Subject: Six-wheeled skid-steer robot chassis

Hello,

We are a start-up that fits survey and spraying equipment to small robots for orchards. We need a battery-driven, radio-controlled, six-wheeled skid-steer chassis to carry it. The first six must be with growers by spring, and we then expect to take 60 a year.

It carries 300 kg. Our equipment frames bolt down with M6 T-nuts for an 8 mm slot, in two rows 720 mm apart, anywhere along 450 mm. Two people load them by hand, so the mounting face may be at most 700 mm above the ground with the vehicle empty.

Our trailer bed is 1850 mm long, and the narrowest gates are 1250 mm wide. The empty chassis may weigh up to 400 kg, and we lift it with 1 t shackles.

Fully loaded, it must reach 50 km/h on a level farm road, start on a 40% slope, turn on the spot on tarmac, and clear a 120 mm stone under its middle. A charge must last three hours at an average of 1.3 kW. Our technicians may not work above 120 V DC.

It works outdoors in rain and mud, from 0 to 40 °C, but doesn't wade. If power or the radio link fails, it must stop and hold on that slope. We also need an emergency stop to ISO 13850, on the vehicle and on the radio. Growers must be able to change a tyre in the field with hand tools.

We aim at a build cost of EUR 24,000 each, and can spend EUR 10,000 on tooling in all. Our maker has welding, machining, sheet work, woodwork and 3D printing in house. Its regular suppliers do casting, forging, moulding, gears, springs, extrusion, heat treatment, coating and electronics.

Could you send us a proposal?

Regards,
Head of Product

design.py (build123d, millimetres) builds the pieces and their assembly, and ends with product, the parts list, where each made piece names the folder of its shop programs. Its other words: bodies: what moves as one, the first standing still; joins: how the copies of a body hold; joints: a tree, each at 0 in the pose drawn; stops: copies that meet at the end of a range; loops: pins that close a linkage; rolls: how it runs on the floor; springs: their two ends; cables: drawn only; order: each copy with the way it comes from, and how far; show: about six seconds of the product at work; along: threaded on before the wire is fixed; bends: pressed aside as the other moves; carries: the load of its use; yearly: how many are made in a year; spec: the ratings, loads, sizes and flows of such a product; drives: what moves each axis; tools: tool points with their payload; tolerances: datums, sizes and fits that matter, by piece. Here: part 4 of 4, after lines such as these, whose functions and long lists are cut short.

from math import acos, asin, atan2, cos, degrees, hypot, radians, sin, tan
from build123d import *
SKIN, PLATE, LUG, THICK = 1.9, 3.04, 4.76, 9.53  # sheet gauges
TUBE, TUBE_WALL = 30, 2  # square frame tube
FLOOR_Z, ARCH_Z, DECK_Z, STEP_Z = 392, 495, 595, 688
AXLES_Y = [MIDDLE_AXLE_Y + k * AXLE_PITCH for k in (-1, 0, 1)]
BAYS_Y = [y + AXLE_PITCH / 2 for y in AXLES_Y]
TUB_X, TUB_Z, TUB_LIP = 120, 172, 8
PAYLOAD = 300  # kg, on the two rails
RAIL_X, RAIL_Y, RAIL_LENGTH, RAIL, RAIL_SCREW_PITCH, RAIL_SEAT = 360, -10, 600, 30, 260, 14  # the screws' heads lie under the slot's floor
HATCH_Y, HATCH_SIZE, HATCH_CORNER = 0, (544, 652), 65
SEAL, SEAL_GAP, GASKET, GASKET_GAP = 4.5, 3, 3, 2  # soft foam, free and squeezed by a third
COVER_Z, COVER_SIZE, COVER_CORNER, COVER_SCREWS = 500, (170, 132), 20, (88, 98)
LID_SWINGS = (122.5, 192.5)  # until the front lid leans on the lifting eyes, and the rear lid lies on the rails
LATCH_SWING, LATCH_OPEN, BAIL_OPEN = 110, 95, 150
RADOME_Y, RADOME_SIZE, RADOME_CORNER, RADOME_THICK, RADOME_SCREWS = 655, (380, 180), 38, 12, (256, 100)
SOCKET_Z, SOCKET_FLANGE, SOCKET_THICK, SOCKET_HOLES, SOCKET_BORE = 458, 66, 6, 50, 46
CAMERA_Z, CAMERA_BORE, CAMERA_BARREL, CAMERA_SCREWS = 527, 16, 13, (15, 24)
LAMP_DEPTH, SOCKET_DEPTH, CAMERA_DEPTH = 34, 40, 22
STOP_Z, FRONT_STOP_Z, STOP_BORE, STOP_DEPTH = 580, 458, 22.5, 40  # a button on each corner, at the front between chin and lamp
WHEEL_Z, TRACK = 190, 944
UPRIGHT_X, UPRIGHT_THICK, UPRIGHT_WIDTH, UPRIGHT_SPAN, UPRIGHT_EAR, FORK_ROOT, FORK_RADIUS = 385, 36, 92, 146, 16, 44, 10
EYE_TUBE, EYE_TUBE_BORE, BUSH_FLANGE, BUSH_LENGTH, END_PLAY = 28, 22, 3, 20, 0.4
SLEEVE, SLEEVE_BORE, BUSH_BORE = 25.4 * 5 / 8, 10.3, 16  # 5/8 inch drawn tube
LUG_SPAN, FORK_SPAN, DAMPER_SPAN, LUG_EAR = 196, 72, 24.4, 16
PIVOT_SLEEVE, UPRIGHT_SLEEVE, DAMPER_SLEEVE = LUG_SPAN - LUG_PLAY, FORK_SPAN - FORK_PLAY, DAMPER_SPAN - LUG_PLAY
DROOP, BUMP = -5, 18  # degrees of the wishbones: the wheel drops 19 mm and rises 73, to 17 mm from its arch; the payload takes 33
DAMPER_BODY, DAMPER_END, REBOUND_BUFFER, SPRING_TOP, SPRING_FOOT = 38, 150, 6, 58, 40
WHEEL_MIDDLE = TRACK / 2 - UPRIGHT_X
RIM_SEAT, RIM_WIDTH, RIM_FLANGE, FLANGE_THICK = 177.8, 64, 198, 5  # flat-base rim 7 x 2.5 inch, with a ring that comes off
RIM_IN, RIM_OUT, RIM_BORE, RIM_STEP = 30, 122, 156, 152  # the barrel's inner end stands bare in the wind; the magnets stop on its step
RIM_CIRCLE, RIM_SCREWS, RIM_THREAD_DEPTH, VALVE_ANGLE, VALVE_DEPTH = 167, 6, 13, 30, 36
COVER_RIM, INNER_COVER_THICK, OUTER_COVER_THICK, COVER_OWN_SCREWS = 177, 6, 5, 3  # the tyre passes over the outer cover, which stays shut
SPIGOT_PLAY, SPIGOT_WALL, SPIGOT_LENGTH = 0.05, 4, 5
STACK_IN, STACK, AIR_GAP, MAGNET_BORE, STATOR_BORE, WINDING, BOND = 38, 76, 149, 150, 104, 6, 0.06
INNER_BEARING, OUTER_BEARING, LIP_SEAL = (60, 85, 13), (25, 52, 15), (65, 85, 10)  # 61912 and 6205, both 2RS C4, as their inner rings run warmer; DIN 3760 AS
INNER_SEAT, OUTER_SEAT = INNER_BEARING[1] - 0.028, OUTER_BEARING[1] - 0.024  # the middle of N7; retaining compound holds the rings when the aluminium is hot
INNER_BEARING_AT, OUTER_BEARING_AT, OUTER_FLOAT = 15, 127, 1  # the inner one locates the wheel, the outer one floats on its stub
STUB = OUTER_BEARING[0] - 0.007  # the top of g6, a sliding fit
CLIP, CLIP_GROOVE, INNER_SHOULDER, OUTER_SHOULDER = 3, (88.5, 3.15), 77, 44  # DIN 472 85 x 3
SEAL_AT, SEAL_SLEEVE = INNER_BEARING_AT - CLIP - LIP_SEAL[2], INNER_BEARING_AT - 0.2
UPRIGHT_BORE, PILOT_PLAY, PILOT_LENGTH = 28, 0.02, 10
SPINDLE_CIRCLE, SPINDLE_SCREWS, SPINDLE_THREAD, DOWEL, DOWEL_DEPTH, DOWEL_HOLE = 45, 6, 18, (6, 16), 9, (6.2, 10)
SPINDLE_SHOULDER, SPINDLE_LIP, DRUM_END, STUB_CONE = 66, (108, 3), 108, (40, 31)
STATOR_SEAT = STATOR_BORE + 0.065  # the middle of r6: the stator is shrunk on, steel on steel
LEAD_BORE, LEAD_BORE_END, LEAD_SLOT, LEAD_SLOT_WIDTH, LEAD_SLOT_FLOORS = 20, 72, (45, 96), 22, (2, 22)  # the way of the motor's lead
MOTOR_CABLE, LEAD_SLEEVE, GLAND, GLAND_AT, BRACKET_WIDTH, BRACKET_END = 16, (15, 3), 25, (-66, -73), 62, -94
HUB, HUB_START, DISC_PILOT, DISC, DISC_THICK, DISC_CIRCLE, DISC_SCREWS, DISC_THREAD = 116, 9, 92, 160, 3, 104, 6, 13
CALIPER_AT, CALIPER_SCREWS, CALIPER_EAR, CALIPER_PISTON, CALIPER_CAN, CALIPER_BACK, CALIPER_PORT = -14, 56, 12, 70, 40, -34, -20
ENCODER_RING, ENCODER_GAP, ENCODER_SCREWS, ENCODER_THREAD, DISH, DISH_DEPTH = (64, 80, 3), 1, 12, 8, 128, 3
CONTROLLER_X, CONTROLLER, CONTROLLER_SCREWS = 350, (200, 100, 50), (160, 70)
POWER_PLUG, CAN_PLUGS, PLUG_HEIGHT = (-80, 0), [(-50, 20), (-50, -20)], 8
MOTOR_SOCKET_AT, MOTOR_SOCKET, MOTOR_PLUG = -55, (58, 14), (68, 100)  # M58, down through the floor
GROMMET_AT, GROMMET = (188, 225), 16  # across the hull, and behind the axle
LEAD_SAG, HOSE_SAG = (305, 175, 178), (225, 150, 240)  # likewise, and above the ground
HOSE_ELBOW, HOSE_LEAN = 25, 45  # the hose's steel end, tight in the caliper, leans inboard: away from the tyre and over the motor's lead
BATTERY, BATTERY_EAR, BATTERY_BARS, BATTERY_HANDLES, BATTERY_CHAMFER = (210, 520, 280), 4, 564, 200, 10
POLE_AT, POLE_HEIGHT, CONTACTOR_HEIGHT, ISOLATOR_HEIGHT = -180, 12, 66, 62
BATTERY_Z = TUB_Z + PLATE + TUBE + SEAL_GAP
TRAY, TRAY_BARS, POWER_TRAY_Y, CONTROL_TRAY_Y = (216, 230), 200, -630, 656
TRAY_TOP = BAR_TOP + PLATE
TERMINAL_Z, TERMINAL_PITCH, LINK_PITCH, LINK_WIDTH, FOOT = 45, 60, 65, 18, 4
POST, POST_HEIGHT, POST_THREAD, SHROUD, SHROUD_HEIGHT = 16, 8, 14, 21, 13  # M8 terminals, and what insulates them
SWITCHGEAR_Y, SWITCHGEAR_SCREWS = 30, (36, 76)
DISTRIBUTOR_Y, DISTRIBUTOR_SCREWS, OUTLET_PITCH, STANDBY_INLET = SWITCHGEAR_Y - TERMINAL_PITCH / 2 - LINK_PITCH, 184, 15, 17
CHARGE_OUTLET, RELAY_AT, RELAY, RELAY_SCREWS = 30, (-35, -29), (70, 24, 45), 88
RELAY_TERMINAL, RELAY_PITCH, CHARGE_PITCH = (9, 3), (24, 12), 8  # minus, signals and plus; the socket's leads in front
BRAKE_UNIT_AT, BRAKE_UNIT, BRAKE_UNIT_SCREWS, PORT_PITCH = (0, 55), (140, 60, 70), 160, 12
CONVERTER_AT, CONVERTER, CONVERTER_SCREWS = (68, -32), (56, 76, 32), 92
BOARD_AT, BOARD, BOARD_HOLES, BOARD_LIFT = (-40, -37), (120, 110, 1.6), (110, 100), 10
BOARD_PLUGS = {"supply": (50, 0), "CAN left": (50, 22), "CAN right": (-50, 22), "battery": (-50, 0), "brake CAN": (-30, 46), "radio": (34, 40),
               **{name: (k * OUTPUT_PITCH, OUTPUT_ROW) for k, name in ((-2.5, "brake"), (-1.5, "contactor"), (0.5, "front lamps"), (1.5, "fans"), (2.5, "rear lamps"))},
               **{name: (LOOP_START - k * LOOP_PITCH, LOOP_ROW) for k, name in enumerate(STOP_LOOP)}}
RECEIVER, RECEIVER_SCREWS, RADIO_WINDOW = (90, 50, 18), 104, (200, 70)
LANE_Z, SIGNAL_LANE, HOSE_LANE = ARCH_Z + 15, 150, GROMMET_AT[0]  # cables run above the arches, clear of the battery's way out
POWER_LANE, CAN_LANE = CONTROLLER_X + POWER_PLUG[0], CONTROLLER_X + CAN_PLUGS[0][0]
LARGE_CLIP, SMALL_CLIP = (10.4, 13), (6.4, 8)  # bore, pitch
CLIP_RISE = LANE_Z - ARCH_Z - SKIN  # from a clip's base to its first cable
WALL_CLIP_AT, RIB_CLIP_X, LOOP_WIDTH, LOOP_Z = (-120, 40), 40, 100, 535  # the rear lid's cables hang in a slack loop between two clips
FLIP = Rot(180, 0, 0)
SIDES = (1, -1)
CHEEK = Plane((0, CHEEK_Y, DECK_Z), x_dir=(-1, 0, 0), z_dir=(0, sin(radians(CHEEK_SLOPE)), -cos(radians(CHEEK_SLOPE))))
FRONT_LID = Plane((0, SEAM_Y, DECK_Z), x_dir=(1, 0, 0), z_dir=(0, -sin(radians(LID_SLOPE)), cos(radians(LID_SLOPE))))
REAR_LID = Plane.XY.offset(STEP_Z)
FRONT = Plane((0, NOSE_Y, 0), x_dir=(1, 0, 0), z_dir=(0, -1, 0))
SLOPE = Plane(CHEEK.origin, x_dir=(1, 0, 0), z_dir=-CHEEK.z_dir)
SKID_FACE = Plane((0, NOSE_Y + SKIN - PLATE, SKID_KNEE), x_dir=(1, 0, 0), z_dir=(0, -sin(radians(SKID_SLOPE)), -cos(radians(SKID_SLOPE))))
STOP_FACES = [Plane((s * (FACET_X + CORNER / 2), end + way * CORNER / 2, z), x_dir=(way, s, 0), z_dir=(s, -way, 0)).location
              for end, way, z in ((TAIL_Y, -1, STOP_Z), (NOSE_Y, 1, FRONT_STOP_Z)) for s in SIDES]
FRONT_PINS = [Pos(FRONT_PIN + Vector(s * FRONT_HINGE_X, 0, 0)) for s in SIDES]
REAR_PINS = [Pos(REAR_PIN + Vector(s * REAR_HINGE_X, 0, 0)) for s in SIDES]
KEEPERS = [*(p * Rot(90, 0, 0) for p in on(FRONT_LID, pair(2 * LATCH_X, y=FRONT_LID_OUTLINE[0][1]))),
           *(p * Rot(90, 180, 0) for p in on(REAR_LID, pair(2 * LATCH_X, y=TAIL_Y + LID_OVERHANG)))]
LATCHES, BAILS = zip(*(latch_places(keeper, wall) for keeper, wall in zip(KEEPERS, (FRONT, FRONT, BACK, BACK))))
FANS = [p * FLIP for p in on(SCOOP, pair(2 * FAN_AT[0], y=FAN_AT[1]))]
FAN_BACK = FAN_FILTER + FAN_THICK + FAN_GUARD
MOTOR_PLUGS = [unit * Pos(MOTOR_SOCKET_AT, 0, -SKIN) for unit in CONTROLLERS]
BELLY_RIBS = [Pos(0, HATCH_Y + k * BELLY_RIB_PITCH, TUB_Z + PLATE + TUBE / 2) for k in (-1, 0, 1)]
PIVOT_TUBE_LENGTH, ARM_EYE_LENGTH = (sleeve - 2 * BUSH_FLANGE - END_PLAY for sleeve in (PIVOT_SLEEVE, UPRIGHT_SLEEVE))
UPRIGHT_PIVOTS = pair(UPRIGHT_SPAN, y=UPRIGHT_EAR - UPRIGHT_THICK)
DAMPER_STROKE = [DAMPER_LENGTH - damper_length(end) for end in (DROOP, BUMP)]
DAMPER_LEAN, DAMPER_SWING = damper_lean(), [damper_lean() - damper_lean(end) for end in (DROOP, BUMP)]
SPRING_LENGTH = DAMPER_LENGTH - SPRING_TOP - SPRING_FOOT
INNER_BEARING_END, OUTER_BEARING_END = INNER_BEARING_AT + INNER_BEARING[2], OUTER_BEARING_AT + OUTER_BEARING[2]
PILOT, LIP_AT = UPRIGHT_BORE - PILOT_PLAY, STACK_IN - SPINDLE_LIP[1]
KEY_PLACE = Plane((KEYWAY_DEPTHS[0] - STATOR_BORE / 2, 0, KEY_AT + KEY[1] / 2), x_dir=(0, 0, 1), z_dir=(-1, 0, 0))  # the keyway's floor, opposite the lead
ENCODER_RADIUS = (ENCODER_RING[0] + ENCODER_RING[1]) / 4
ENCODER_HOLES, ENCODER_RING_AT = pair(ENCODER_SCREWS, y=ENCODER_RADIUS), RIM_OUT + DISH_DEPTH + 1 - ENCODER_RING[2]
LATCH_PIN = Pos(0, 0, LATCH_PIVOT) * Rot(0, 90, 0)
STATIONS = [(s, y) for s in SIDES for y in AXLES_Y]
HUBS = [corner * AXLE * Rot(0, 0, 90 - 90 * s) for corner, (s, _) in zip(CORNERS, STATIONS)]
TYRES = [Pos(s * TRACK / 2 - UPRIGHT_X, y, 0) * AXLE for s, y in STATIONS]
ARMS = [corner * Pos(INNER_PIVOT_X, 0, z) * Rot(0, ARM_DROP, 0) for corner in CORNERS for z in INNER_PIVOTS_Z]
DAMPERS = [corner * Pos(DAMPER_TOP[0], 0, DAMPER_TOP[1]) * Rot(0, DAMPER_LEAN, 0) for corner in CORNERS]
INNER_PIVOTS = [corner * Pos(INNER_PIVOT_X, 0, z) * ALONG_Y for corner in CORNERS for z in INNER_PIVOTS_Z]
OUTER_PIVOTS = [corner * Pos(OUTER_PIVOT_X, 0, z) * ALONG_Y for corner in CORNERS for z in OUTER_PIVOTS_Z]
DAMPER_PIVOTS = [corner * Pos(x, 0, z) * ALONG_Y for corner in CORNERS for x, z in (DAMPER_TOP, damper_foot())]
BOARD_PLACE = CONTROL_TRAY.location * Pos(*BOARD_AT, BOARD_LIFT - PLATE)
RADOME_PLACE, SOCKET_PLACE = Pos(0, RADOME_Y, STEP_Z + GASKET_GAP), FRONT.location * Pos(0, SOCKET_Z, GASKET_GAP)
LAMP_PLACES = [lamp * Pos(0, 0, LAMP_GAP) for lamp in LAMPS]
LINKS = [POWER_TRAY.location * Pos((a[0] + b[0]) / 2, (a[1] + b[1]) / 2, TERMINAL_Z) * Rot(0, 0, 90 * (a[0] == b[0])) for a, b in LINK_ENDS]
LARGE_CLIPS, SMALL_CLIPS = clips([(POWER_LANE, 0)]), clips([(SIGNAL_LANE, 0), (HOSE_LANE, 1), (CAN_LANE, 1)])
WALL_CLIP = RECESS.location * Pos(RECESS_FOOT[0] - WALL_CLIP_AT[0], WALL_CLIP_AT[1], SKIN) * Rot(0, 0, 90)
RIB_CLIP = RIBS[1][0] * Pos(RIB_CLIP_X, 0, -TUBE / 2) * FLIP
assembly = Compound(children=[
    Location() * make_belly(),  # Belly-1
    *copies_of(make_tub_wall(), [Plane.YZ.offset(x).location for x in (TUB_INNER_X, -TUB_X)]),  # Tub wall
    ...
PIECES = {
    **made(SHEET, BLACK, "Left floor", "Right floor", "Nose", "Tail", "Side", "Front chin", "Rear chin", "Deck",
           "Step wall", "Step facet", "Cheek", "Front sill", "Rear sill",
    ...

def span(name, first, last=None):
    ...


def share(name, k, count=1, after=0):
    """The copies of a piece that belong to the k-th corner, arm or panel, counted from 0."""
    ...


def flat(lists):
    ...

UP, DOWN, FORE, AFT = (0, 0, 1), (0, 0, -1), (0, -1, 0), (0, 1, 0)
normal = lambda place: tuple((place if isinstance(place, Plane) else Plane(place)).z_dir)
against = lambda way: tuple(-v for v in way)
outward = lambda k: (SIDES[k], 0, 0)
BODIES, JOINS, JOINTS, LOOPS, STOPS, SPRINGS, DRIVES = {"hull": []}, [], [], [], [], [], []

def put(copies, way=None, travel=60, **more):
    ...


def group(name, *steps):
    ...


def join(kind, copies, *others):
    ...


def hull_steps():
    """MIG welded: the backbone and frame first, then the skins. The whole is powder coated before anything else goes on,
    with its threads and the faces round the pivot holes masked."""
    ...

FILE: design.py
def wishbone(c, upper):
    """Welded in a jig, and coated with the eyes' ends and the saddles' faces masked; then the bushes are pressed in and the sleeves go through them."""
    a, along, over = 2 * c + upper, tuple(Plane(ARMS[2 * c]).x_dir), normal(ARMS[2 * c])
    tube, eye, legs = share("Pivot tube", a)[0], share("Arm eye", a)[0], share("Arm tube", a, 2)
    bushes = share("Bush", a, 2), share("Bush", a, 2, 24)
    copies, steps = [tube, eye, *legs, *flat(bushes)], [put(tube), put(legs[0], along, 40)]
    join("weld", legs, tube, eye)
    if not upper:
        braces, saddles = share("Long cross tube", c) + share("Short cross tube", c), share("Saddle", c, 2)
        steps.append(put(braces, against(normal(INNER_PIVOTS[a])), 40))
        join("weld", braces, *legs, *saddles)
        copies += braces + saddles
    steps += [put(legs[1], against(normal(INNER_PIVOTS[a])), 80), put(eye, along, 40), *([] if upper else [put(saddles, over)])]
    way = normal(INNER_PIVOTS[a])
    steps += [put([b[0] for b in bushes], way, 40), put([b[1] for b in bushes], against(way), 40),
              put(share("Pivot sleeve", a), way, 220), put(share("Upright sleeve", a), way, 90)]
    join("press", bushes[0], tube)
    join("press", bushes[1], eye)
    return copies, group(f"wishbone {a + 1}", *steps)


def wheel(c):
    """Motor, tyre, upright and brake, built on the bench round the spindle. The lead's plug is crimped on last."""
    n, out = c + 1, normal(HUBS[c])
    back, one = against(out), lambda name: f"{name}-{n}"
    inner, outer = ([one(f"{where} bearing {ring} ring") for ring in ("inner", "outer")] for where in ("Inner", "Outer"))
    for kind, a, b in (("press", "Cable sleeve", "Spindle"), ("press", "Spindle dowel", "Spindle"), ("press", "Inner bearing inner ring", "Spindle"),
                       ("press", "Inner bearing outer ring", "Inner wheel cover"), ("press", "Outer bearing outer ring", "Outer wheel cover"),
                       ("press", "Shaft seal", "Inner wheel cover"), ("press", "Tyre", "Rim barrel"), ("glue", "Seal sleeve", "Spindle"),
                       ("press", "Motor stator", "Spindle"), ("glue", "Motor rotor", "Rim barrel"), ("glue", "Encoder ring", "Outer wheel cover")):
        join(kind, one(a), one(b))
    return group(f"wheel {n}",
                 put(one("Spindle")), put(one("Stator key"), normal(HUBS[c] * KEY_PLACE.location), 20),
                 put(one("Motor stator"), out, 115),  # heated to 130 C, it slides over the key and down to the lip
                 put([one("Cable sleeve"), one("Spindle dowel")], back, 20),
                 put(one("Encoder head"), out, 40), put(share("Encoder screw, thread lock", c, 2), out, 40),
                 group(f"inner cover {n}", put(one("Inner wheel cover")), put(inner, back, 30), put(one("Circlip"), back, 20),
                       put(one("Shaft seal"), back, 20), put(one("Inner O-ring"), out, 20)),
                 put(f"@inner cover {n}", back, 60), put(one("Seal sleeve"), back, 35),
                 # A press lowers the magnets over the stator, on three guide rods in the barrel's inner threads, which run in the cover's holes.
                 # Ferrofluid in the air gap then carries the stator's heat to the barrel.
                 group(f"rim {n}", put(one("Rim barrel")), put(one("Motor rotor"), out, 90)), put(f"@rim {n}", out, 120),
                 put(share("Rim screw, thread lock", c, RIM_SCREWS), back, 30),
                 group(f"outer cover {n}", put(one("Outer wheel cover")), put(outer, back, 30), put([one("Encoder ring"), one("Outer O-ring")], back, 20)),
                 put(f"@outer cover {n}", out, 40), put(share("Rim screw, thread lock", c, COVER_OWN_SCREWS, 6 * RIM_SCREWS) + [one("Tyre valve")], out, 30),
                 put(one("Tyre"), out, 130), put(one("Bead ring"), out, 40), put(share("Bead ring screw, thread lock", c, RIM_SCREWS), out, 30),
                 put(one("Brake disc"), back, 30), put(share("Disc screw, thread lock", c, DISC_SCREWS), back, 30), put(one("Upright"), back, 30),
                 put(one("Brake caliper"), path=[(0, 36, 0), tuple(60 * v for v in back)]), put(share("Caliper screw, thread lock", c, 2), AFT, 30),
                 put(one("Lead bracket"), back, 30), put(share("Spindle screw, thread lock", c, SPINDLE_SCREWS), back, 60),  # 22 N m
                 put(one("Cable gland"), AFT, 30), put(one("Gland nut"), FORE, 15))


def corner(c):
    """One wheel station: its bodies and joints, and the steps that put it on the hull."""
    n, (s, y) = c + 1, STATIONS[c]
    one = lambda *names: [f"{name}-{n}" for name in names]
    lower, upper, upright, rim, damper, rod = (f"{body} {n}" for body in ("lower wishbone", "upper wishbone", "upright", "wheel", "damper", "damper rod"))
    (lower_copies, lower_group), (upper_copies, upper_group) = wishbone(c, 0), wishbone(c, 1)
    bolts = [share(name, c, 2) for name in ("Pivot bolt", "Upright bolt", "Damper bolt")]
    nuts = [share("Lock nut", c, 2, 12 * k) for k in range(3)]
    sleeves = share("Damper sleeve", c, 2)
    BODIES.update({
        lower: [*lower_copies, sleeves[1], bolts[2][1], nuts[2][1]], upper: upper_copies,
        upright: [*one("Upright", "Brake caliper", "Lead bracket", "Cable gland", "Gland nut", "Spindle", "Spindle dowel", "Cable sleeve", "Seal sleeve",
                       "Stator key", "Motor stator", "Encoder head", "Inner bearing inner ring", "Outer bearing inner ring"),
                  *share("Spindle screw, thread lock", c, SPINDLE_SCREWS), *share("Caliper screw, thread lock", c, 2), *share("Encoder screw, thread lock", c, 2),
                  *share("Upright sleeve", c, 2), *bolts[1], *nuts[1]],
        rim: [*one("Rim barrel", "Inner wheel cover", "Outer wheel cover", "Bead ring", "Motor rotor", "Encoder ring", "Inner bearing outer ring",
                   "Outer bearing outer ring", "Circlip", "Shaft seal", "Tyre", "Tyre valve", "Brake disc", "Inner O-ring", "Outer O-ring"),
              *share("Rim screw, thread lock", c, RIM_SCREWS), *share("Rim screw, thread lock", c, COVER_OWN_SCREWS, 6 * RIM_SCREWS),
              *share("Bead ring screw, thread lock", c, RIM_SCREWS), *share("Disc screw, thread lock", c, DISC_SCREWS)],
        damper: one("Damper body", "Preload ring"), rod: one("Damper rod", "Bump buffer")})
    lift, strut, at = (0, -s, 0), normal(DAMPERS[c]), lambda place: tuple(place.position)
    hinge = lambda name, parent, child, place, **more: {"name": name, "type": "hinge", "on": parent, "moves": child, "at": at(place), "axis": lift, **more}
    # The spring holds the ride height. The wheel drops below it into a hollow.
    JOINTS.extend([hinge(f"suspension {n}", "hull", lower, INNER_PIVOTS[2 * c], range=[DROOP, BUMP], holds_by=one("Spring", "Damper rod")),
                   hinge(f"upper pivot {n}", "hull", upper, INNER_PIVOTS[2 * c + 1], range=[DROOP, BUMP]),
                   hinge(f"upright pivot {n}", lower, upright, OUTER_PIVOTS[2 * c], range=[-BUMP, -DROOP]), hinge(rim, upright, rim, TYRES[c], axis=(1, 0, 0)),
                   hinge(f"damper pivot {n}", "hull", damper, DAMPERS[c], range=DAMPER_SWING),
                   {"name": f"damper stroke {n}", "type": "slide", "on": damper, "moves": rod,
                    "at": at(DAMPERS[c] * Pos(0, 0, -DAMPER_END)), "axis": strut, "range": DAMPER_STROKE}])
    LOOPS.extend([{"between": [upper, upright], "at": at(OUTER_PIVOTS[2 * c + 1]), "axis": lift},
                  {"between": [rod, lower], "at": at(DAMPER_PIVOTS[2 * c + 1]), "axis": lift}])
    STOPS.extend({"joint": f"suspension {n}", "at": end, "between": one("Damper rod", "Damper body")} for end in (DROOP, BUMP))
    SPRINGS.append({"copy": one("Spring")[0], "from": [damper, at(DAMPERS[c] * Pos(0, 0, -SPRING_TOP))],
                    "to": [rod, at(DAMPERS[c] * Pos(0, 0, -SPRING_TOP - SPRING_LENGTH))]})
    DRIVES.append({"joint": rim, "by": one("Motor stator", "Motor rotor"), "rated": 55, "peak": 170, "speed": 5030, "brake": True})
    out, way = (s, 0, 0), AFT
    bolted = lambda kind, k, length: [put(bolts[kind][k], way, length), put(nuts[kind][k], against(way), 20)]
    return [upper_group, put(f"@wishbone {2 * c + 2}", out, 80), *bolted(0, 1, 225),
            group(f"strut {n}", put(one("Damper body", "Damper rod", "Bump buffer")), put(one("Spring"), strut, 260), put(one("Preload ring"), strut, 80), put(sleeves, way, 40)),
            put(f"@strut {n}", against(strut), 260), put(bolts[2][0], path=[(0, 66, 0), (0, 0, -15), (340 * s, 0, 0)]), put(nuts[2][0], FORE, 20),
            lower_group, put(f"@wishbone {2 * c + 1}", DOWN, 80), *bolted(0, 0, 225), *bolted(2, 1, 55),
            wheel(c), put(f"@wheel {n}", out, 200), put(bolts[1], way, 115), put(nuts[1], against(way), 20), put(one("Motor plug"), DOWN, 20)]


def electric_steps():
    steps = [put(span("Grommet", 1, 6) + span("Belly drain valve", 1, 4) + span("Bay drain valve", 1, 8), DOWN, 20)]
    for k in range(6):
        rise = COVER_Z - FLOOR_Z - SKIN - (CONTROLLER[2] + PLUG_HEIGHT - MOTOR_SOCKET[1]) / 2
        way = {"path": [(0, 0, 20), (-60 * SIDES[k // 3], 0, 0), (0, 0, 320)]} if k % 3 == 2 else {"path": [(0, 0, rise), (300 * SIDES[k // 3], 0, 0)]}
        steps.append(put(f"Motor controller-{k + 1}", **way))
    join("press", span("Standoff", 1, 4), "Control tray-1")
    join("press", span("Clinch nut M5", 21, 30), "Power tray-1")
    join("press", span("Clinch nut M5", 31, 34), "Control tray-1")
    for k in range(len(BELLY_RIBS)):
        join("glue", share("Battery pad", k), *share("Belly rib", k))
    join("press", span("Belly drain valve", 1, 4), "Belly-1")  # valves and grommets button into their holes
    for k, floor in enumerate(("Left floor-1", "Right floor-1")):
        join("press", share("Grommet", k, 3) + share("Bay drain valve", k, 4), floor)
        for y, shift in zip(AXLES_Y, ((0, -20, 0), (-70 * SIDES[k], 0, 0), (0, 200, 0))):  # through the front lid, the hatch and the rear lid
            holders = [f"{size} cable clip-{n}" for size, places in (("Large", LARGE_CLIPS), ("Small", SMALL_CLIPS))
                       for n, place in enumerate(places, 1) if place.position.Y == y and place.position.X * SIDES[k] > 0]
            steps.append(put(holders, path=[(0, 0, 10), shift, (0, 0, 220)]))
            join("glue", holders, floor)
    steps.append(put("Small cable clip-15", path=[(0, 50, 0), (0, 0, 100)]))
    join("glue", "Small cable clip-15", "Step wall-1")
    for k in range(len(LINKS)):
        join("press", share("Link cover", k), *share("Copper link", k))
    return [*steps, put(span("Controller screw, thread lock", 1, 24), DOWN, 20),
            group("power tray", put("Power tray-1"), put(span("Clinch nut M5", 21, 30), DOWN, 20),
                  put(["Isolator switch-1", "Main fuse-1", "Contactor-1", "Distribution block-1", "Charge relay-1"], UP),
                  put(span("Unit screw, thread lock", 1, 10), UP), put(span("Copper link", 1, 3), UP),
                  put(span("Terminal screw, thread lock", 1, 6), UP), put(span("Link cover", 1, 3), UP)),
            group("control tray", put("Control tray-1"), put(span("Clinch nut M5", 31, 34) + span("Standoff", 1, 4), DOWN, 20),
                  put(["Brake unit-1", "Converter-1", "Control board-1"], UP),
                  put(span("Unit screw, thread lock", 11, 14) + span("Small screw, thread lock", 3, 6), UP)),
            put("@power tray", UP, 260), put("@control tray", UP, 340), put(span("Battery pad", 1, 3), UP, 460), put("Battery-1", UP, 460),
            put(span("Tray screw, thread lock", 1, 12), UP), put(span("Cable lug", 1, 4), UP, 30)]


def fitting_steps():
    lenses = [["White lens-1", "White lens-2", "Red lens-1"], span("White lens", 3, 5), span("Red lens", 2, 4), span("Red lens", 5, 7)]
    steps = []
    for k in range(4):
        way = (FORE, AFT)[k // 2]
        steps += [put(share("Lamp gasket", k), way), put([f"Lamp-{k + 1}", *lenses[k]], way), put(share("Lamp screw, thread lock", k, 4), way, 30),
                  put(share("Cover gasket", k), outward(k // 2)), put(share("Gasket spacer", k, 4), outward(k // 2), 20), put(share("Side cover", k), outward(k // 2)),
                  put(share("Cover screw, thread lock", k, 4), outward(k // 2), 30)]
    steps += [put("Socket gasket-1", FORE), put(span("Gasket spacer", 21, 24), FORE, 20), put("Charging socket-1", FORE), put("Camera-1", path=[(0, 45, 0), (0, 0, 100)]),
              put("Camera grommet-1", FORE, 20), put(span("Socket screw, thread lock", 1, 4) + span("Small screw, thread lock", 1, 2), FORE, 30)]
    for k, face in enumerate(STOP_FACES):
        steps += [put(share("Emergency stop button", k), normal(face)), put(share("Stop button nut", k), against(normal(face)), 45)]
    for k, hood in enumerate(("Left hood-1", "Right hood-1")):
        join("weld", hood, f"Scoop plate-{k + 1}", f"Scoop baffle-{k + 1}")
        join("press", share("Clinch nut M3", k, 4, 16), f"Scoop plate-{k + 1}")
        steps += [group(f"scoop {k + 1}", put(share("Scoop plate", k)), put(share("Clinch nut M3", k, 4, 16), normal(SLOPE), 20), put(hood, normal(SLOPE)),
                        put(share("Scoop baffle", k), FORE, 30),
                        *(put(share(name, k), normal(CHEEK)) for name in ("Fan filter", "Fan", "Fan guard")),
                        put(share("Fan screw, thread lock", k, 4), normal(CHEEK), 30)),
                  put(share("Scoop gasket", k), normal(SLOPE)), put(f"@scoop {k + 1}", normal(SLOPE)), put(share("Panel screw, thread lock", k, 4), normal(SLOPE), 20)]
    join("weld", span("Skid rib", 1, 2), "Skid plate-1")
    join("glue", "Hatch seal-1", "Coaming-1")
    join("press", "Camera grommet-1", "Camera-1")
    return [*steps, group("skid", put("Skid plate-1"), put(span("Skid rib", 1, 2), AFT)), put("@skid", FORE, 180),
            put(span("Skid screw, thread lock", 1, 4), normal(SKID_FACE), 20), put(span("Skid screw, thread lock", 5, 6), FORE, 20),
            put(span("Rail", 1, 2), UP), put(span("Rail screw, thread lock", 1, 4), UP), put("Hatch seal-1", UP), put(span("Hatch spacer", 1, 8), UP, 20),
            put("Hatch-1", UP), put(span("Hatch screw, thread lock", 1, 8), UP, 30)]


def latches_at(lever, bail, latches=range(1, 5)):
    return {f"{name} {n}": angle for n in latches for name, angle in (("latch", lever), ("bail", bail))}


def lid(k):
    """The front (0) or the rear (1) lid with its hinges and latches."""
    where, plane, pin, wall, stop = (("Front", FRONT_LID, FRONT_PINS[0], FORE, "Lifting eye-1"), ("Rear", REAR_LID, REAR_PINS[0], AFT, "Rail-1"))[k]
    body, panel, top = f"{where.lower()} lid", f"{where} lid-1", normal(plane)
    nuts, keepers, rivets = share("Clinch nut M4", k, 4, 12), share("Latch keeper", k, 2), share("Rivet", k, 4, 8)
    fixed, moving, screws = share("Hinge fixed leaf", k, 2), share("Hinge moving leaf", k, 2), share("Lid screw, thread lock", k, 4)
    extras = [put(share("Lid grip", k), wall)]
    join("weld", share("Lid grip", k), panel)
    if k:
        nuts += span("Clinch nut M5", 17, 20)
        extras += [put("Radio gasket-1", UP), put(span("Gasket spacer", 17, 20), UP, 20), put("Radio cover-1", UP),
                   put(span("Radio cover screw, thread lock", 1, 4), UP, 30), put("Radio receiver-1", DOWN), put(span("Receiver screw", 1, 2), DOWN, 30)]
    ribs = share("Long lid rib", k) + share("Short lid rib", k)
    plugs = share("Tube plug", k, 4)
    extras += [put(ribs, against(top)), *(put(plugs[end::2], outward(end), 15) for end in range(2))]
    join("glue", ribs, panel)
    if k:
        extras.append(put("Small cable clip-16", DOWN))
        join("glue", "Small cable clip-16", ribs[0])
    join("press", plugs[:2], ribs[0])
    join("press", plugs[2:], ribs[1])
    join("press", nuts, panel)
    join("glue", f"{where} seal-1", f"{where} sill-1")
    BODIES[body] = [panel, *nuts, *keepers, *rivets, *moving, *screws, *flat(step["put"] for step in extras)]
    latches = (2 * k + 1, 2 * k + 2)
    for n in latches:
        BODIES.update({f"latch {n}": [f"Latch lever-{n}"], f"bail {n}": [f"Latch bail-{n}"]})
        JOINTS.extend([{"name": f"latch {n}", "type": "hinge", "on": "hull", "moves": f"latch {n}", "at": tuple((LATCHES[n - 1] * LATCH_PIN).position),
                        "axis": (-SIDES[k], 0, 0), "range": [0, LATCH_SWING], "holds_by": [f"Latch bail-{n}", f"Latch keeper-{n}"]},
                       {"name": f"bail {n}", "type": "hinge", "on": f"latch {n}", "moves": f"bail {n}", "at": tuple(BAILS[n - 1].position),
                        "axis": (SIDES[k], 0, 0), "slack": True}])
        STOPS.extend({"joint": f"latch {n}", "at": end, "between": [f"Latch lever-{n}", f"Latch base-{n}"]} for end in (0, LATCH_SWING))
    JOINTS.append({"name": body, "type": "hinge", "on": "hull", "moves": body, "at": tuple(pin.position), "axis": (-SIDES[k], 0, 0), "range": [0, LID_SWINGS[k]],
                   "after": latches_at(LATCH_OPEN, BAIL_OPEN, latches), "holds_by": [moving[0], fixed[0]]})
    STOPS.append({"joint": body, "at": LID_SWINGS[k], "between": [panel, stop]})
    return [put(f"{where} seal-1", top), group(body, put(panel), put(nuts, against(top), 20), *extras,
                                               put(keepers, normal(KEEPERS[2 * k])), put(rivets, normal(KEEPERS[2 * k]), 20)),
            put("@" + body, top), *(put(list(leaves), top) for leaves in zip(fixed, moving)), put(screws, top, 20),
            put(span("Cheek hinge screw, thread lock", 1, 4), normal(SLOPE), 20) if k else put(span("Panel screw, thread lock", 9, 12), UP, 20)]


def latch_steps():
    return [step for k in range(4) for way in [(FORE, AFT)[k // 2]] for step in (
        put([f"Latch {name}-{k + 1}" for name in ("base", "lever", "bail")], path=[(0, 0.8 * way[1], 5), (0, 40 * way[1], 0)]), put(share("Rivet", k, 2), way, 20))]


ORDER = [*hull_steps(), *electric_steps(), *flat(corner(c) for c in range(len(STATIONS))), *fitting_steps(), *lid(0), *lid(1), *latch_steps()]

# The fits that centre the rotor in its 0.5 mm air gap, the lengths that place the wheel, and the pivots' end play.

seat = lambda diameter, station, size, ra=0.8: {"at": (-diameter / 2, 0, station), "size": size, "position": 0.04, "ra": ra}
level = lambda diameter, station, band=0.1: {"at": (0, -diameter / 2, station), "place": band}
datums = lambda *points: [(0, -diameter / 2, station) for diameter, station in points]
drawing = lambda faces, *features: {"general": "ISO 2768-mK", "datums": faces, "features": list(features)}
faced = lambda diameter, length, band: drawing(datums((diameter, -length / 2)), level(diameter, length / 2, band))

TOLERANCES = {
    "Inner wheel cover": drawing(datums((RIM_CIRCLE, RIM_IN), (RIM_STEP - SPIGOT_PLAY, RIM_IN + 2)), seat(RIM_STEP - SPIGOT_PLAY, RIM_IN + 2, "h7", 1.6),
                                 seat(INNER_SEAT, INNER_BEARING_END - 5, "JS6"), level(INNER_SHOULDER + 3, INNER_BEARING_END), level(DISC_CIRCLE, HUB_START)),
    "Outer wheel cover": drawing(datums((COVER_RIM - 2, RIM_OUT), (RIM_BORE - SPIGOT_PLAY, RIM_OUT - 2)), seat(RIM_BORE - SPIGOT_PLAY, RIM_OUT - 2, "h7", 1.6),
                                 seat(OUTER_SEAT, OUTER_BEARING_AT + 5, "JS6"), level(OUTER_SHOULDER + 3, OUTER_BEARING_END),
                                 level(2 * ENCODER_RADIUS, ENCODER_RING_AT + ENCODER_RING[2])),
    "Rim barrel": drawing(datums((RIM_CIRCLE, RIM_IN), (RIM_STEP, RIM_IN + 5)), seat(RIM_STEP, RIM_IN + 5, "H7", 1.6), seat(RIM_BORE, WHEEL_MIDDLE, "H7", 1.6),
                          level(RIM_SEAT - 4, RIM_OUT)),
    "Spindle": drawing(datums((SPINDLE_CIRCLE, 0), (INNER_BEARING[0], INNER_BEARING_AT)), seat(INNER_BEARING[0], INNER_BEARING_AT + 5, "h6"),
                       seat(STUB, OUTER_BEARING_AT + 5, "h6"), seat(PILOT, -PILOT_LENGTH / 2, "h7", 1.6),
                       *({**seat(STATOR_SEAT, z, "js6", 1.6), "at": (0, -STATOR_SEAT / 2, z)} for z in (STACK_IN + 5, DRUM_END - 5)),
                       level(SPINDLE_SHOULDER - 3, INNER_BEARING_END), level(2 * ENCODER_RADIUS, DRUM_END), level(STUB_CONE[1] - 3, OUTER_BEARING_AT - OUTER_FLOAT)),
    "Seal sleeve": drawing(datums((LIP_SEAL[0] - 2.5, SEAL_SLEEVE / 2), (INNER_BEARING[0] + BOND, 0)), seat(INNER_BEARING[0] + BOND, 0, "H7"),
                           seat(LIP_SEAL[0], 0, "h8", 0.4), level(LIP_SEAL[0] - 2.5, -SEAL_SLEEVE / 2)),
    "Upright": drawing(datums((SPINDLE_CIRCLE, 0), (UPRIGHT_BORE, -PILOT_LENGTH)), seat(UPRIGHT_BORE, -PILOT_LENGTH, "H7", 1.6),
                       *({"at": (x + 10 * k, s * FORK_SPAN / 2, z), "place": 0.05} for (x, z), k in zip(UPRIGHT_PIVOTS, SIDES) for s in SIDES)),
    **{name: faced(SLEEVE - 3, length, 0.05) for name, length in (("Pivot sleeve", PIVOT_SLEEVE), ("Upright sleeve", UPRIGHT_SLEEVE), ("Damper sleeve", DAMPER_SLEEVE))},
    **{name: faced(EYE_TUBE - 3, length, 0.1) for name, length in (("Pivot tube", PIVOT_TUBE_LENGTH), ("Arm eye", ARM_EYE_LENGTH))},
}


# Cables and hoses

def cable(d, finish, *points):
    """Straight runs through the points, joined by bends of a little over three diameters. A body's name holds for the points after it."""
    body, stops = "hull", []
    for p in points:
        if isinstance(p, str):
            body = p
        else:
            stops.append((body, Vector(p)))
    ways = [(b - a).normalized() for (_, a), (_, b) in zip(stops, stops[1:])]
    through = [(*stops[0], ways[0])]
    for (body, p), u, v in zip(stops[1:], ways, ways[1:]):
        back = 3.1 * d * tan(acos(u.dot(v)) / 2)
        through += [(body, p - u * back, u), (body, p + v * back, v)]
    through.append((*stops[-1], ways[-1]))
    return {"d": d, "finish": finish, "through": [[body, [round(v, 1) for v in p], [round(v, 3) for v in way]] for body, p, way in through]}


def hanging(first, sag, second):
    """One cable that hangs free from the end of the first run to the start of the second. Its sag leaves slack at full droop."""
    (body, start, _), (_, end, _) = first["through"][-1], second["through"][0]
    level = Vector(end[0] - start[0], end[1] - start[1]).normalized()
    return {**first, "through": [*first["through"], [body, list(sag), [round(v, 3) for v in level]], *second["through"]]}


POWER, LEAD, SIGNAL = "orange rubber", "black rubber", "grey rubber"
CONTROLLER_TOP, BATTERY_TOP, TERMINAL_TOP = FLOOR_Z + SKIN + CONTROLLER[2] + PLUG_HEIGHT, BATTERY_Z + BATTERY[2], TRAY_TOP + TERMINAL_Z
OUTLET_Y, PORT_Y, POLE_Y = POWER_TRAY_Y + DISTRIBUTOR_Y, CONTROL_TRAY_Y + BRAKE_UNIT_AT[1], HATCH_Y + POLE_AT
RELAY_ROWS, RELAY_TOP = [POWER_TRAY_Y + RELAY_AT[1] + s * RELAY_PITCH[1] / 2 for s in (-1, 1)], TRAY_TOP + RELAY[2] + RELAY_TERMINAL[1]
CAN_OFFSET = CAN_PLUGS[0][1]


def from_plug(name, z, shift=0):
    p = (BOARD_PLACE * Pos(*BOARD_PLUGS[name], BOARD[2] + 6)).position
    return (p.X + shift, p.Y, p.Z), (p.X + shift, p.Y, z)


def down_to(x, y, lane, z):
    return (x, y, lane), (x, y, z)


def into(place, z, x=0, run=30):
    """The last straight into the back of a fitting."""
    return [tuple((place * Pos(x, 0, z - back)).position) for back in (run, 0)]


def motor_tails(c):
    """The lead's cores, from the end of its sheath along the spindle's slot to the outer winding head and the encoder."""
    tail = lambda d, *points: cable(d, LEAD, f"upright {c + 1}", *(tuple((HUBS[c] * Pos(*p)).position) for p in points))
    sheath, rise, head, radius = LEAD_SLEEVE[0] - PILOT_LENGTH, LEAD_SLOT[0] + 9, STACK_IN + STACK + WINDING / 2, STATOR_BORE / 2 + 4
    sensor = lambda y: [(5.5, y, sheath), (5.5, y, rise - 6), (44, y, rise + 20), (44, y, DRUM_END + 2)]
    return [*(tail(6, (0, y, sheath), (0, y, rise), (28, y, rise + 32), (28, y, head), (radius, y, head)) for y in (-6.2, 0, 6.2)),
            tail(3, *sensor(-3.1), (30, -25, DRUM_END + 2), (0, -30, head), (0, -radius, head)),
            tail(3, *sensor(3.1), (30, ENCODER_RADIUS, DRUM_END + 2), (ENCODER_SCREWS / 2 + 4, ENCODER_RADIUS, DRUM_END + 2))]


def wheel_cables(c):
    (s, y), k, upright = STATIONS[c], c % 3, f"upright {c + 1}"
    at = lambda x, behind_axle, z: (s * x, y + behind_axle, z)
    (hose, gy), port, gland = GROMMET_AT, CALIPER_PISTON + CALIPER_CAN / 2, UPRIGHT_X + GLAND_AT[1]
    power_z, hose_z, bay = LANE_Z + LARGE_CLIP[1] * k, LANE_Z + SMALL_CLIP[1] * (2 - k), BAYS_Y[k]
    elbow = [(0, 0, 0), (0, HOSE_ELBOW, 0), (HOSE_ELBOW * sin(radians(HOSE_LEAN)), HOSE_ELBOW, HOSE_ELBOW * cos(radians(HOSE_LEAN)))]
    if k == 2:
        bus = from_plug(("CAN left", "CAN right")[s < 0], 490)
        bus += ((s * TUB_X, bay + CAN_OFFSET, 490),)
    else:
        bus = down_to(s * CAN_LANE, BAYS_Y[k + 1] - CAN_OFFSET, LANE_Z, CONTROLLER_TOP)[::-1]
    return [*motor_tails(c),
            hanging(cable(MOTOR_CABLE, LEAD, upright, at(UPRIGHT_X + LEAD_SLEEVE[0] - PILOT_LENGTH, 0, WHEEL_Z), at(gland, 0, WHEEL_Z), at(gland, 30 - GLAND_AT[0], WHEEL_Z)),
                    at(*LEAD_SAG), cable(MOTOR_CABLE, LEAD, *into(MOTOR_PLUGS[c], -MOTOR_PLUG[1], run=5))),
            hanging(cable(6, LEAD, upright, *(at(UPRIGHT_X + CALIPER_PORT - inboard, port + aft, WHEEL_Z + up) for inboard, aft, up in elbow)),
                    at(*HOSE_SAG), cable(6, LEAD, at(hose, gy, FLOOR_Z - 5), at(hose, gy, hose_z), (s * hose, PORT_Y, hose_z),
                                         *down_to(s * PORT_PITCH * (k + 1), PORT_Y, hose_z, TRAY_TOP + BRAKE_UNIT[2]))),
            cable(10, POWER, *down_to(s * OUTLET_PITCH * (3 - k), OUTLET_Y, power_z, TERMINAL_TOP)[::-1],
                  (s * POWER_LANE, OUTLET_Y, power_z), *down_to(s * POWER_LANE, bay, power_z, CONTROLLER_TOP)),
            cable(5, SIGNAL, *bus, *down_to(s * CAN_LANE, bay + CAN_OFFSET, bus[-1][2], CONTROLLER_TOP))]


def charge_cables():
    """Minus, pilot and plus from the socket to the relay, and both poles from there to the distribution block. Each pole is a core of 6 mm2."""
    (front, back), cables = RELAY_ROWS, []
    for k, d, finish in ((-1, 6, LEAD), (0, 4, SIGNAL), (1, 6, POWER)):
        x, z = RELAY_AT[0] + k * RELAY_PITCH[0], SOCKET_Z + k * CHARGE_PITCH
        start, turn = into(SOCKET_PLACE * Pos(0, k * CHARGE_PITCH), -SOCKET_DEPTH)[::-1]
        cables.append(cable(d, finish, start, turn, (-104, turn[1], z), (-104, front, z), *down_to(x, front, z, RELAY_TOP)))
        if k:
            over = SOCKET_Z - CHARGE_PITCH
            cables.append(cable(d, finish, *down_to(x, back, over, RELAY_TOP)[::-1], *down_to(k * CHARGE_OUTLET, OUTLET_Y + STANDBY_INLET, over, TERMINAL_TOP)))
    return cables


def to_receiver(k, z):
    """The k-th of the rear lid's cables, from below the wall's clip at this height. Its loop has 60 mm to spare with the lid on the rails."""
    wall, rib = ((clip * Pos(0, 0, CLIP_RISE + k * SMALL_CLIP[1])).position for clip in (WALL_CLIP, RIB_CLIP))
    fall = RIB_CLIP_X - LOOP_WIDTH
    return [(-SIGNAL_LANE, wall.Y, z), (-SIGNAL_LANE, wall.Y, wall.Z), (fall, wall.Y, wall.Z), (fall, wall.Y, LOOP_Z), (rib.X, wall.Y, LOOP_Z),
            "rear lid", (rib.X, wall.Y, rib.Z), (rib.X, rib.Y + TUBE, rib.Z), *down_to(30 * (k - 1), RADOME_Y, rib.Z, STEP_Z + GASKET_GAP - RECEIVER[2])]


def hull_cables():
    lamp_back, high, gear_y, lane = -LAMP_DEPTH, LANE_Z + 40, POWER_TRAY_Y + SWITCHGEAR_Y, SIGNAL_LANE
    low, middle, top = (LANE_Z + k * SMALL_CLIP[1] for k in range(3))
    camera, converter, converter_top = FRONT.location * Pos(0, CAMERA_Z, -SKIN), (CONVERTER_AT[0], CONTROL_TRAY_Y + CONVERTER_AT[1]), TRAY_TOP + CONVERTER[2]
    pole, lug, inlet_y = BATTERY_TOP + POLE_HEIGHT + SHROUD_HEIGHT, TERMINAL_TOP + SHROUD_HEIGHT, gear_y + TERMINAL_PITCH / 2
    mains, riser = pole + 36, 590
    return [cable(11, "red rubber", *down_to(-LINK_PITCH, POLE_Y, mains, pole)[::-1], *down_to(-LINK_PITCH, inlet_y, mains, lug)),
            cable(11, LEAD, *down_to(LINK_PITCH, POLE_Y, mains, pole)[::-1], (LINK_PITCH, -440, mains), (-108, -545, 485),
                  (-108, -610, 485), *down_to(-LINK_PITCH, OUTLET_Y, 485, lug)),
            *charge_cables(),
            cable(6, "red rubber", *down_to(0, inlet_y, 464, TERMINAL_TOP + PLATE + 8)[::-1], *down_to(0, OUTLET_Y + STANDBY_INLET, 464, TERMINAL_TOP)),
            cable(5, SIGNAL, *from_plug("charge interlock", top), (lane, 550, top), (lane, RELAY_ROWS[1], top), *down_to(RELAY_AT[0], RELAY_ROWS[1], top, RELAY_TOP)),
            cable(6, POWER, *down_to(0, OUTLET_Y, middle, TERMINAL_TOP)[::-1], (0, -622, middle), (lane, -622, middle), (lane, converter[1] - 20, middle),
                  *down_to(converter[0], converter[1] - 20, middle, converter_top)),
            cable(5, "red rubber", *from_plug("supply", 445), *down_to(converter[0], converter[1] + 15, 445, converter_top)),
            cable(5, SIGNAL, *from_plug("contactor", low), (-lane, 560, low), (-lane, -640, low), (LINK_PITCH, -640, low),
                  *down_to(LINK_PITCH, gear_y, low, TRAY_TOP + CONTACTOR_HEIGHT)),
            cable(5, SIGNAL, *from_plug("battery", high), *down_to(-75, HATCH_Y - POLE_AT, high, BATTERY_TOP)),
            cable(5, SIGNAL, *from_plug("brake", 475), *down_to(55, PORT_Y - 15, 475, TRAY_TOP + BRAKE_UNIT[2])),
            cable(5, SIGNAL, *from_plug("brake CAN", 482), *down_to(-55, PORT_Y + 18, 482, TRAY_TOP + BRAKE_UNIT[2])),
            *(cable(5, SIGNAL, *from_plug(name, z), (s * 330, 600, z), *into(face, -STOP_DEPTH))
              for name, z, s, face in zip(("left stop", "right stop"), (558, STOP_Z), SIDES, STOP_FACES)),
            cable(5, SIGNAL, *from_plug("front stops", low), (lane, 540, low), (lane, -655, low), (lane, -715, 465), *into(STOP_FACES[2], -STOP_DEPTH, 5)),
            cable(5, SIGNAL, *into(STOP_FACES[2], -STOP_DEPTH, -5)[::-1], (300, -745, 490), (-300, -745, 490), *into(STOP_FACES[3], -STOP_DEPTH)),
            cable(5, SIGNAL, *into(camera, -CAMERA_DEPTH, run=50)[::-1], (-lane, -715, high + 8), (-lane, -645, high + 8), (-lane, -600, top), *to_receiver(0, top)),
            cable(4, SIGNAL, *from_plug("radio stop", riser), *to_receiver(1, riser)),
            cable(5, SIGNAL, *from_plug("radio", riser), *to_receiver(2, riser)),
            cable(5, LEAD, *from_plug("front lamps", middle), (-30, 530, middle), (-lane, 490, middle), (-lane, -603, middle), (-lane, -648, high),
                  (-lane, -705, high), *into(LAMP_PLACES[1], lamp_back, -15, 45)),
            cable(5, LEAD, *into(LAMP_PLACES[1], lamp_back, 15, 20)[::-1], *into(LAMP_PLACES[0], lamp_back, -15, 20)),
            *(cable(4, LEAD, *from_plug("rear lamps", 600, -2.5 * s), *into(LAMP_PLACES[2 + k], lamp_back)) for k, s in enumerate(SIDES)),
            *(cable(4, LEAD, *from_plug("fans", 572, 2.5 * s), (20 * s - 18, 560, 572), *into(FANS[k] * FLIP, -FAN_BACK, run=78)) for k, s in enumerate(SIDES))]


# Rails:
#   102.4 V, 200 A: battery, isolator, main fuse, contactor and distribution block, by 35 mm2 cables and copper links.
#     Neither pole is tied to the hull, and every terminal is shrouded. Six branches (40 A fuses, 2 x 6 mm2) feed the controllers,
#     which draw 30 A each at most. Each drives one hub motor (48 A rated, 101 V at 60 km/h), and is set to limit its phases to the
#     148 A of peak torque, through a 150 A plug and a braided 16 mm silicone lead: three phases of 10 mm2, Hall sensors, thermistor and encoder.
#   102.4 V, 30 A: a short 6 mm2 lead from the main fuse, ahead of the contactor, to the block's own inlet. Its 5 A fuse feeds the
#     converter, so the isolator wakes the board, which then closes the contactor. Its 32 A fuse and the block's minus lead to the charge
#     relay and on to the socket, each by a core of 6 mm2. The socket is dead until a charger's pilot, which has a lead of its own, closes
#     the relay. Charging ends at 95%, to leave room for braking.
#   12 V, 15 A: converter to control board, 8 A fuse. Fuses of their own: the stop loop (4 A), with the contactor's coil (0.4 A) and
#     the brake unit (2.5 A); front lamps and rear lamps (2 A each); fans (1 A); the radio (1 A), which feeds the camera.
#     The brake unit shares the bus's ground, so the board switches its plus: a reset or a loss of 3.3 V applies the brakes.
#   3.3 V: the board's own regulator. One CAN bus joins board, battery, brake unit and the six controllers; board and battery
#     terminate it. The brake unit meters the calipers when the battery takes no charge, and reports its pressure.
# Stop: the four buttons, the radio's stop relay (open without a link) and the charge relay's break contact lie in series. The loop feeds
#   the contactor's coil, the controllers' enable inputs and the brake unit. When it opens, the drives lose power, the pressure
#   falls, and each caliper's own springs apply it, as they do if a hose tears. The hand pump frees them for towing.
CABLES = [*flat(wheel_cables(c) for c in range(len(STATIONS))), *hull_cables()]


product = {
    "name": "Six-wheeled skid-steer robot chassis",
    "yearly": 60,
    "pieces": PIECES,
    "bodies": BODIES,
    "joins": JOINS,
    "joints": JOINTS,
    "loops": LOOPS,
    "stops": STOPS,
    "springs": SPRINGS,
    "bends": [[f"Bump buffer-{n}", f"Damper body-{n}"] for n in range(1, 7)],
    "drives": DRIVES,
    "rolls": {"along": FORE, "wheels": [[f"wheel {n}", f"Tyre-{n}"] for n in range(1, 7)]},
    "tools": [{"on": f"Rail-{k + 1}", "at": (s * RAIL_X, RAIL_Y, DECK_Z + RAIL), "payload_kg": PAYLOAD / 2} for k, s in enumerate(SIDES)],
    "carries": [{"on": span("Rail", 1, 2), "newtons": round(9.81 * PAYLOAD)}],
    "tolerances": TOLERANCES,
    "cables": CABLES,
    "order": ORDER,
    "show": [{"move": {"roll": 900}, "seconds": 1.5},
             {"move": {"suspension 1": BUMP, "suspension 4": BUMP, "roll": 1150}, "seconds": 0.5},
             {"move": {"suspension 1": 0, "suspension 4": 0, "suspension 2": BUMP, "suspension 5": BUMP, "roll": 1650}, "seconds": 0.7},
             {"move": {"suspension 2": 0, "suspension 5": 0, "suspension 3": BUMP, "suspension 6": BUMP, "roll": 2150}, "seconds": 0.7},
             {"move": {"suspension 3": 0, "suspension 6": 0, "roll": 2400}, "seconds": 0.5},
             {"move": latches_at(45, 29), "seconds": 0.2}, {"move": latches_at(LATCH_OPEN, 69), "seconds": 0.2},
             {"move": latches_at(LATCH_OPEN, BAIL_OPEN), "seconds": 0.3},
             {"move": {"front lid": 90, "rear lid": 100}, "seconds": 1.5}],
    "spec": {"size": [1050, 1650, 700], "grams": 344000, "volts": 102.4, "watts": 1300, "run_hours": 3, "use": "vehicle, outdoor"},
}
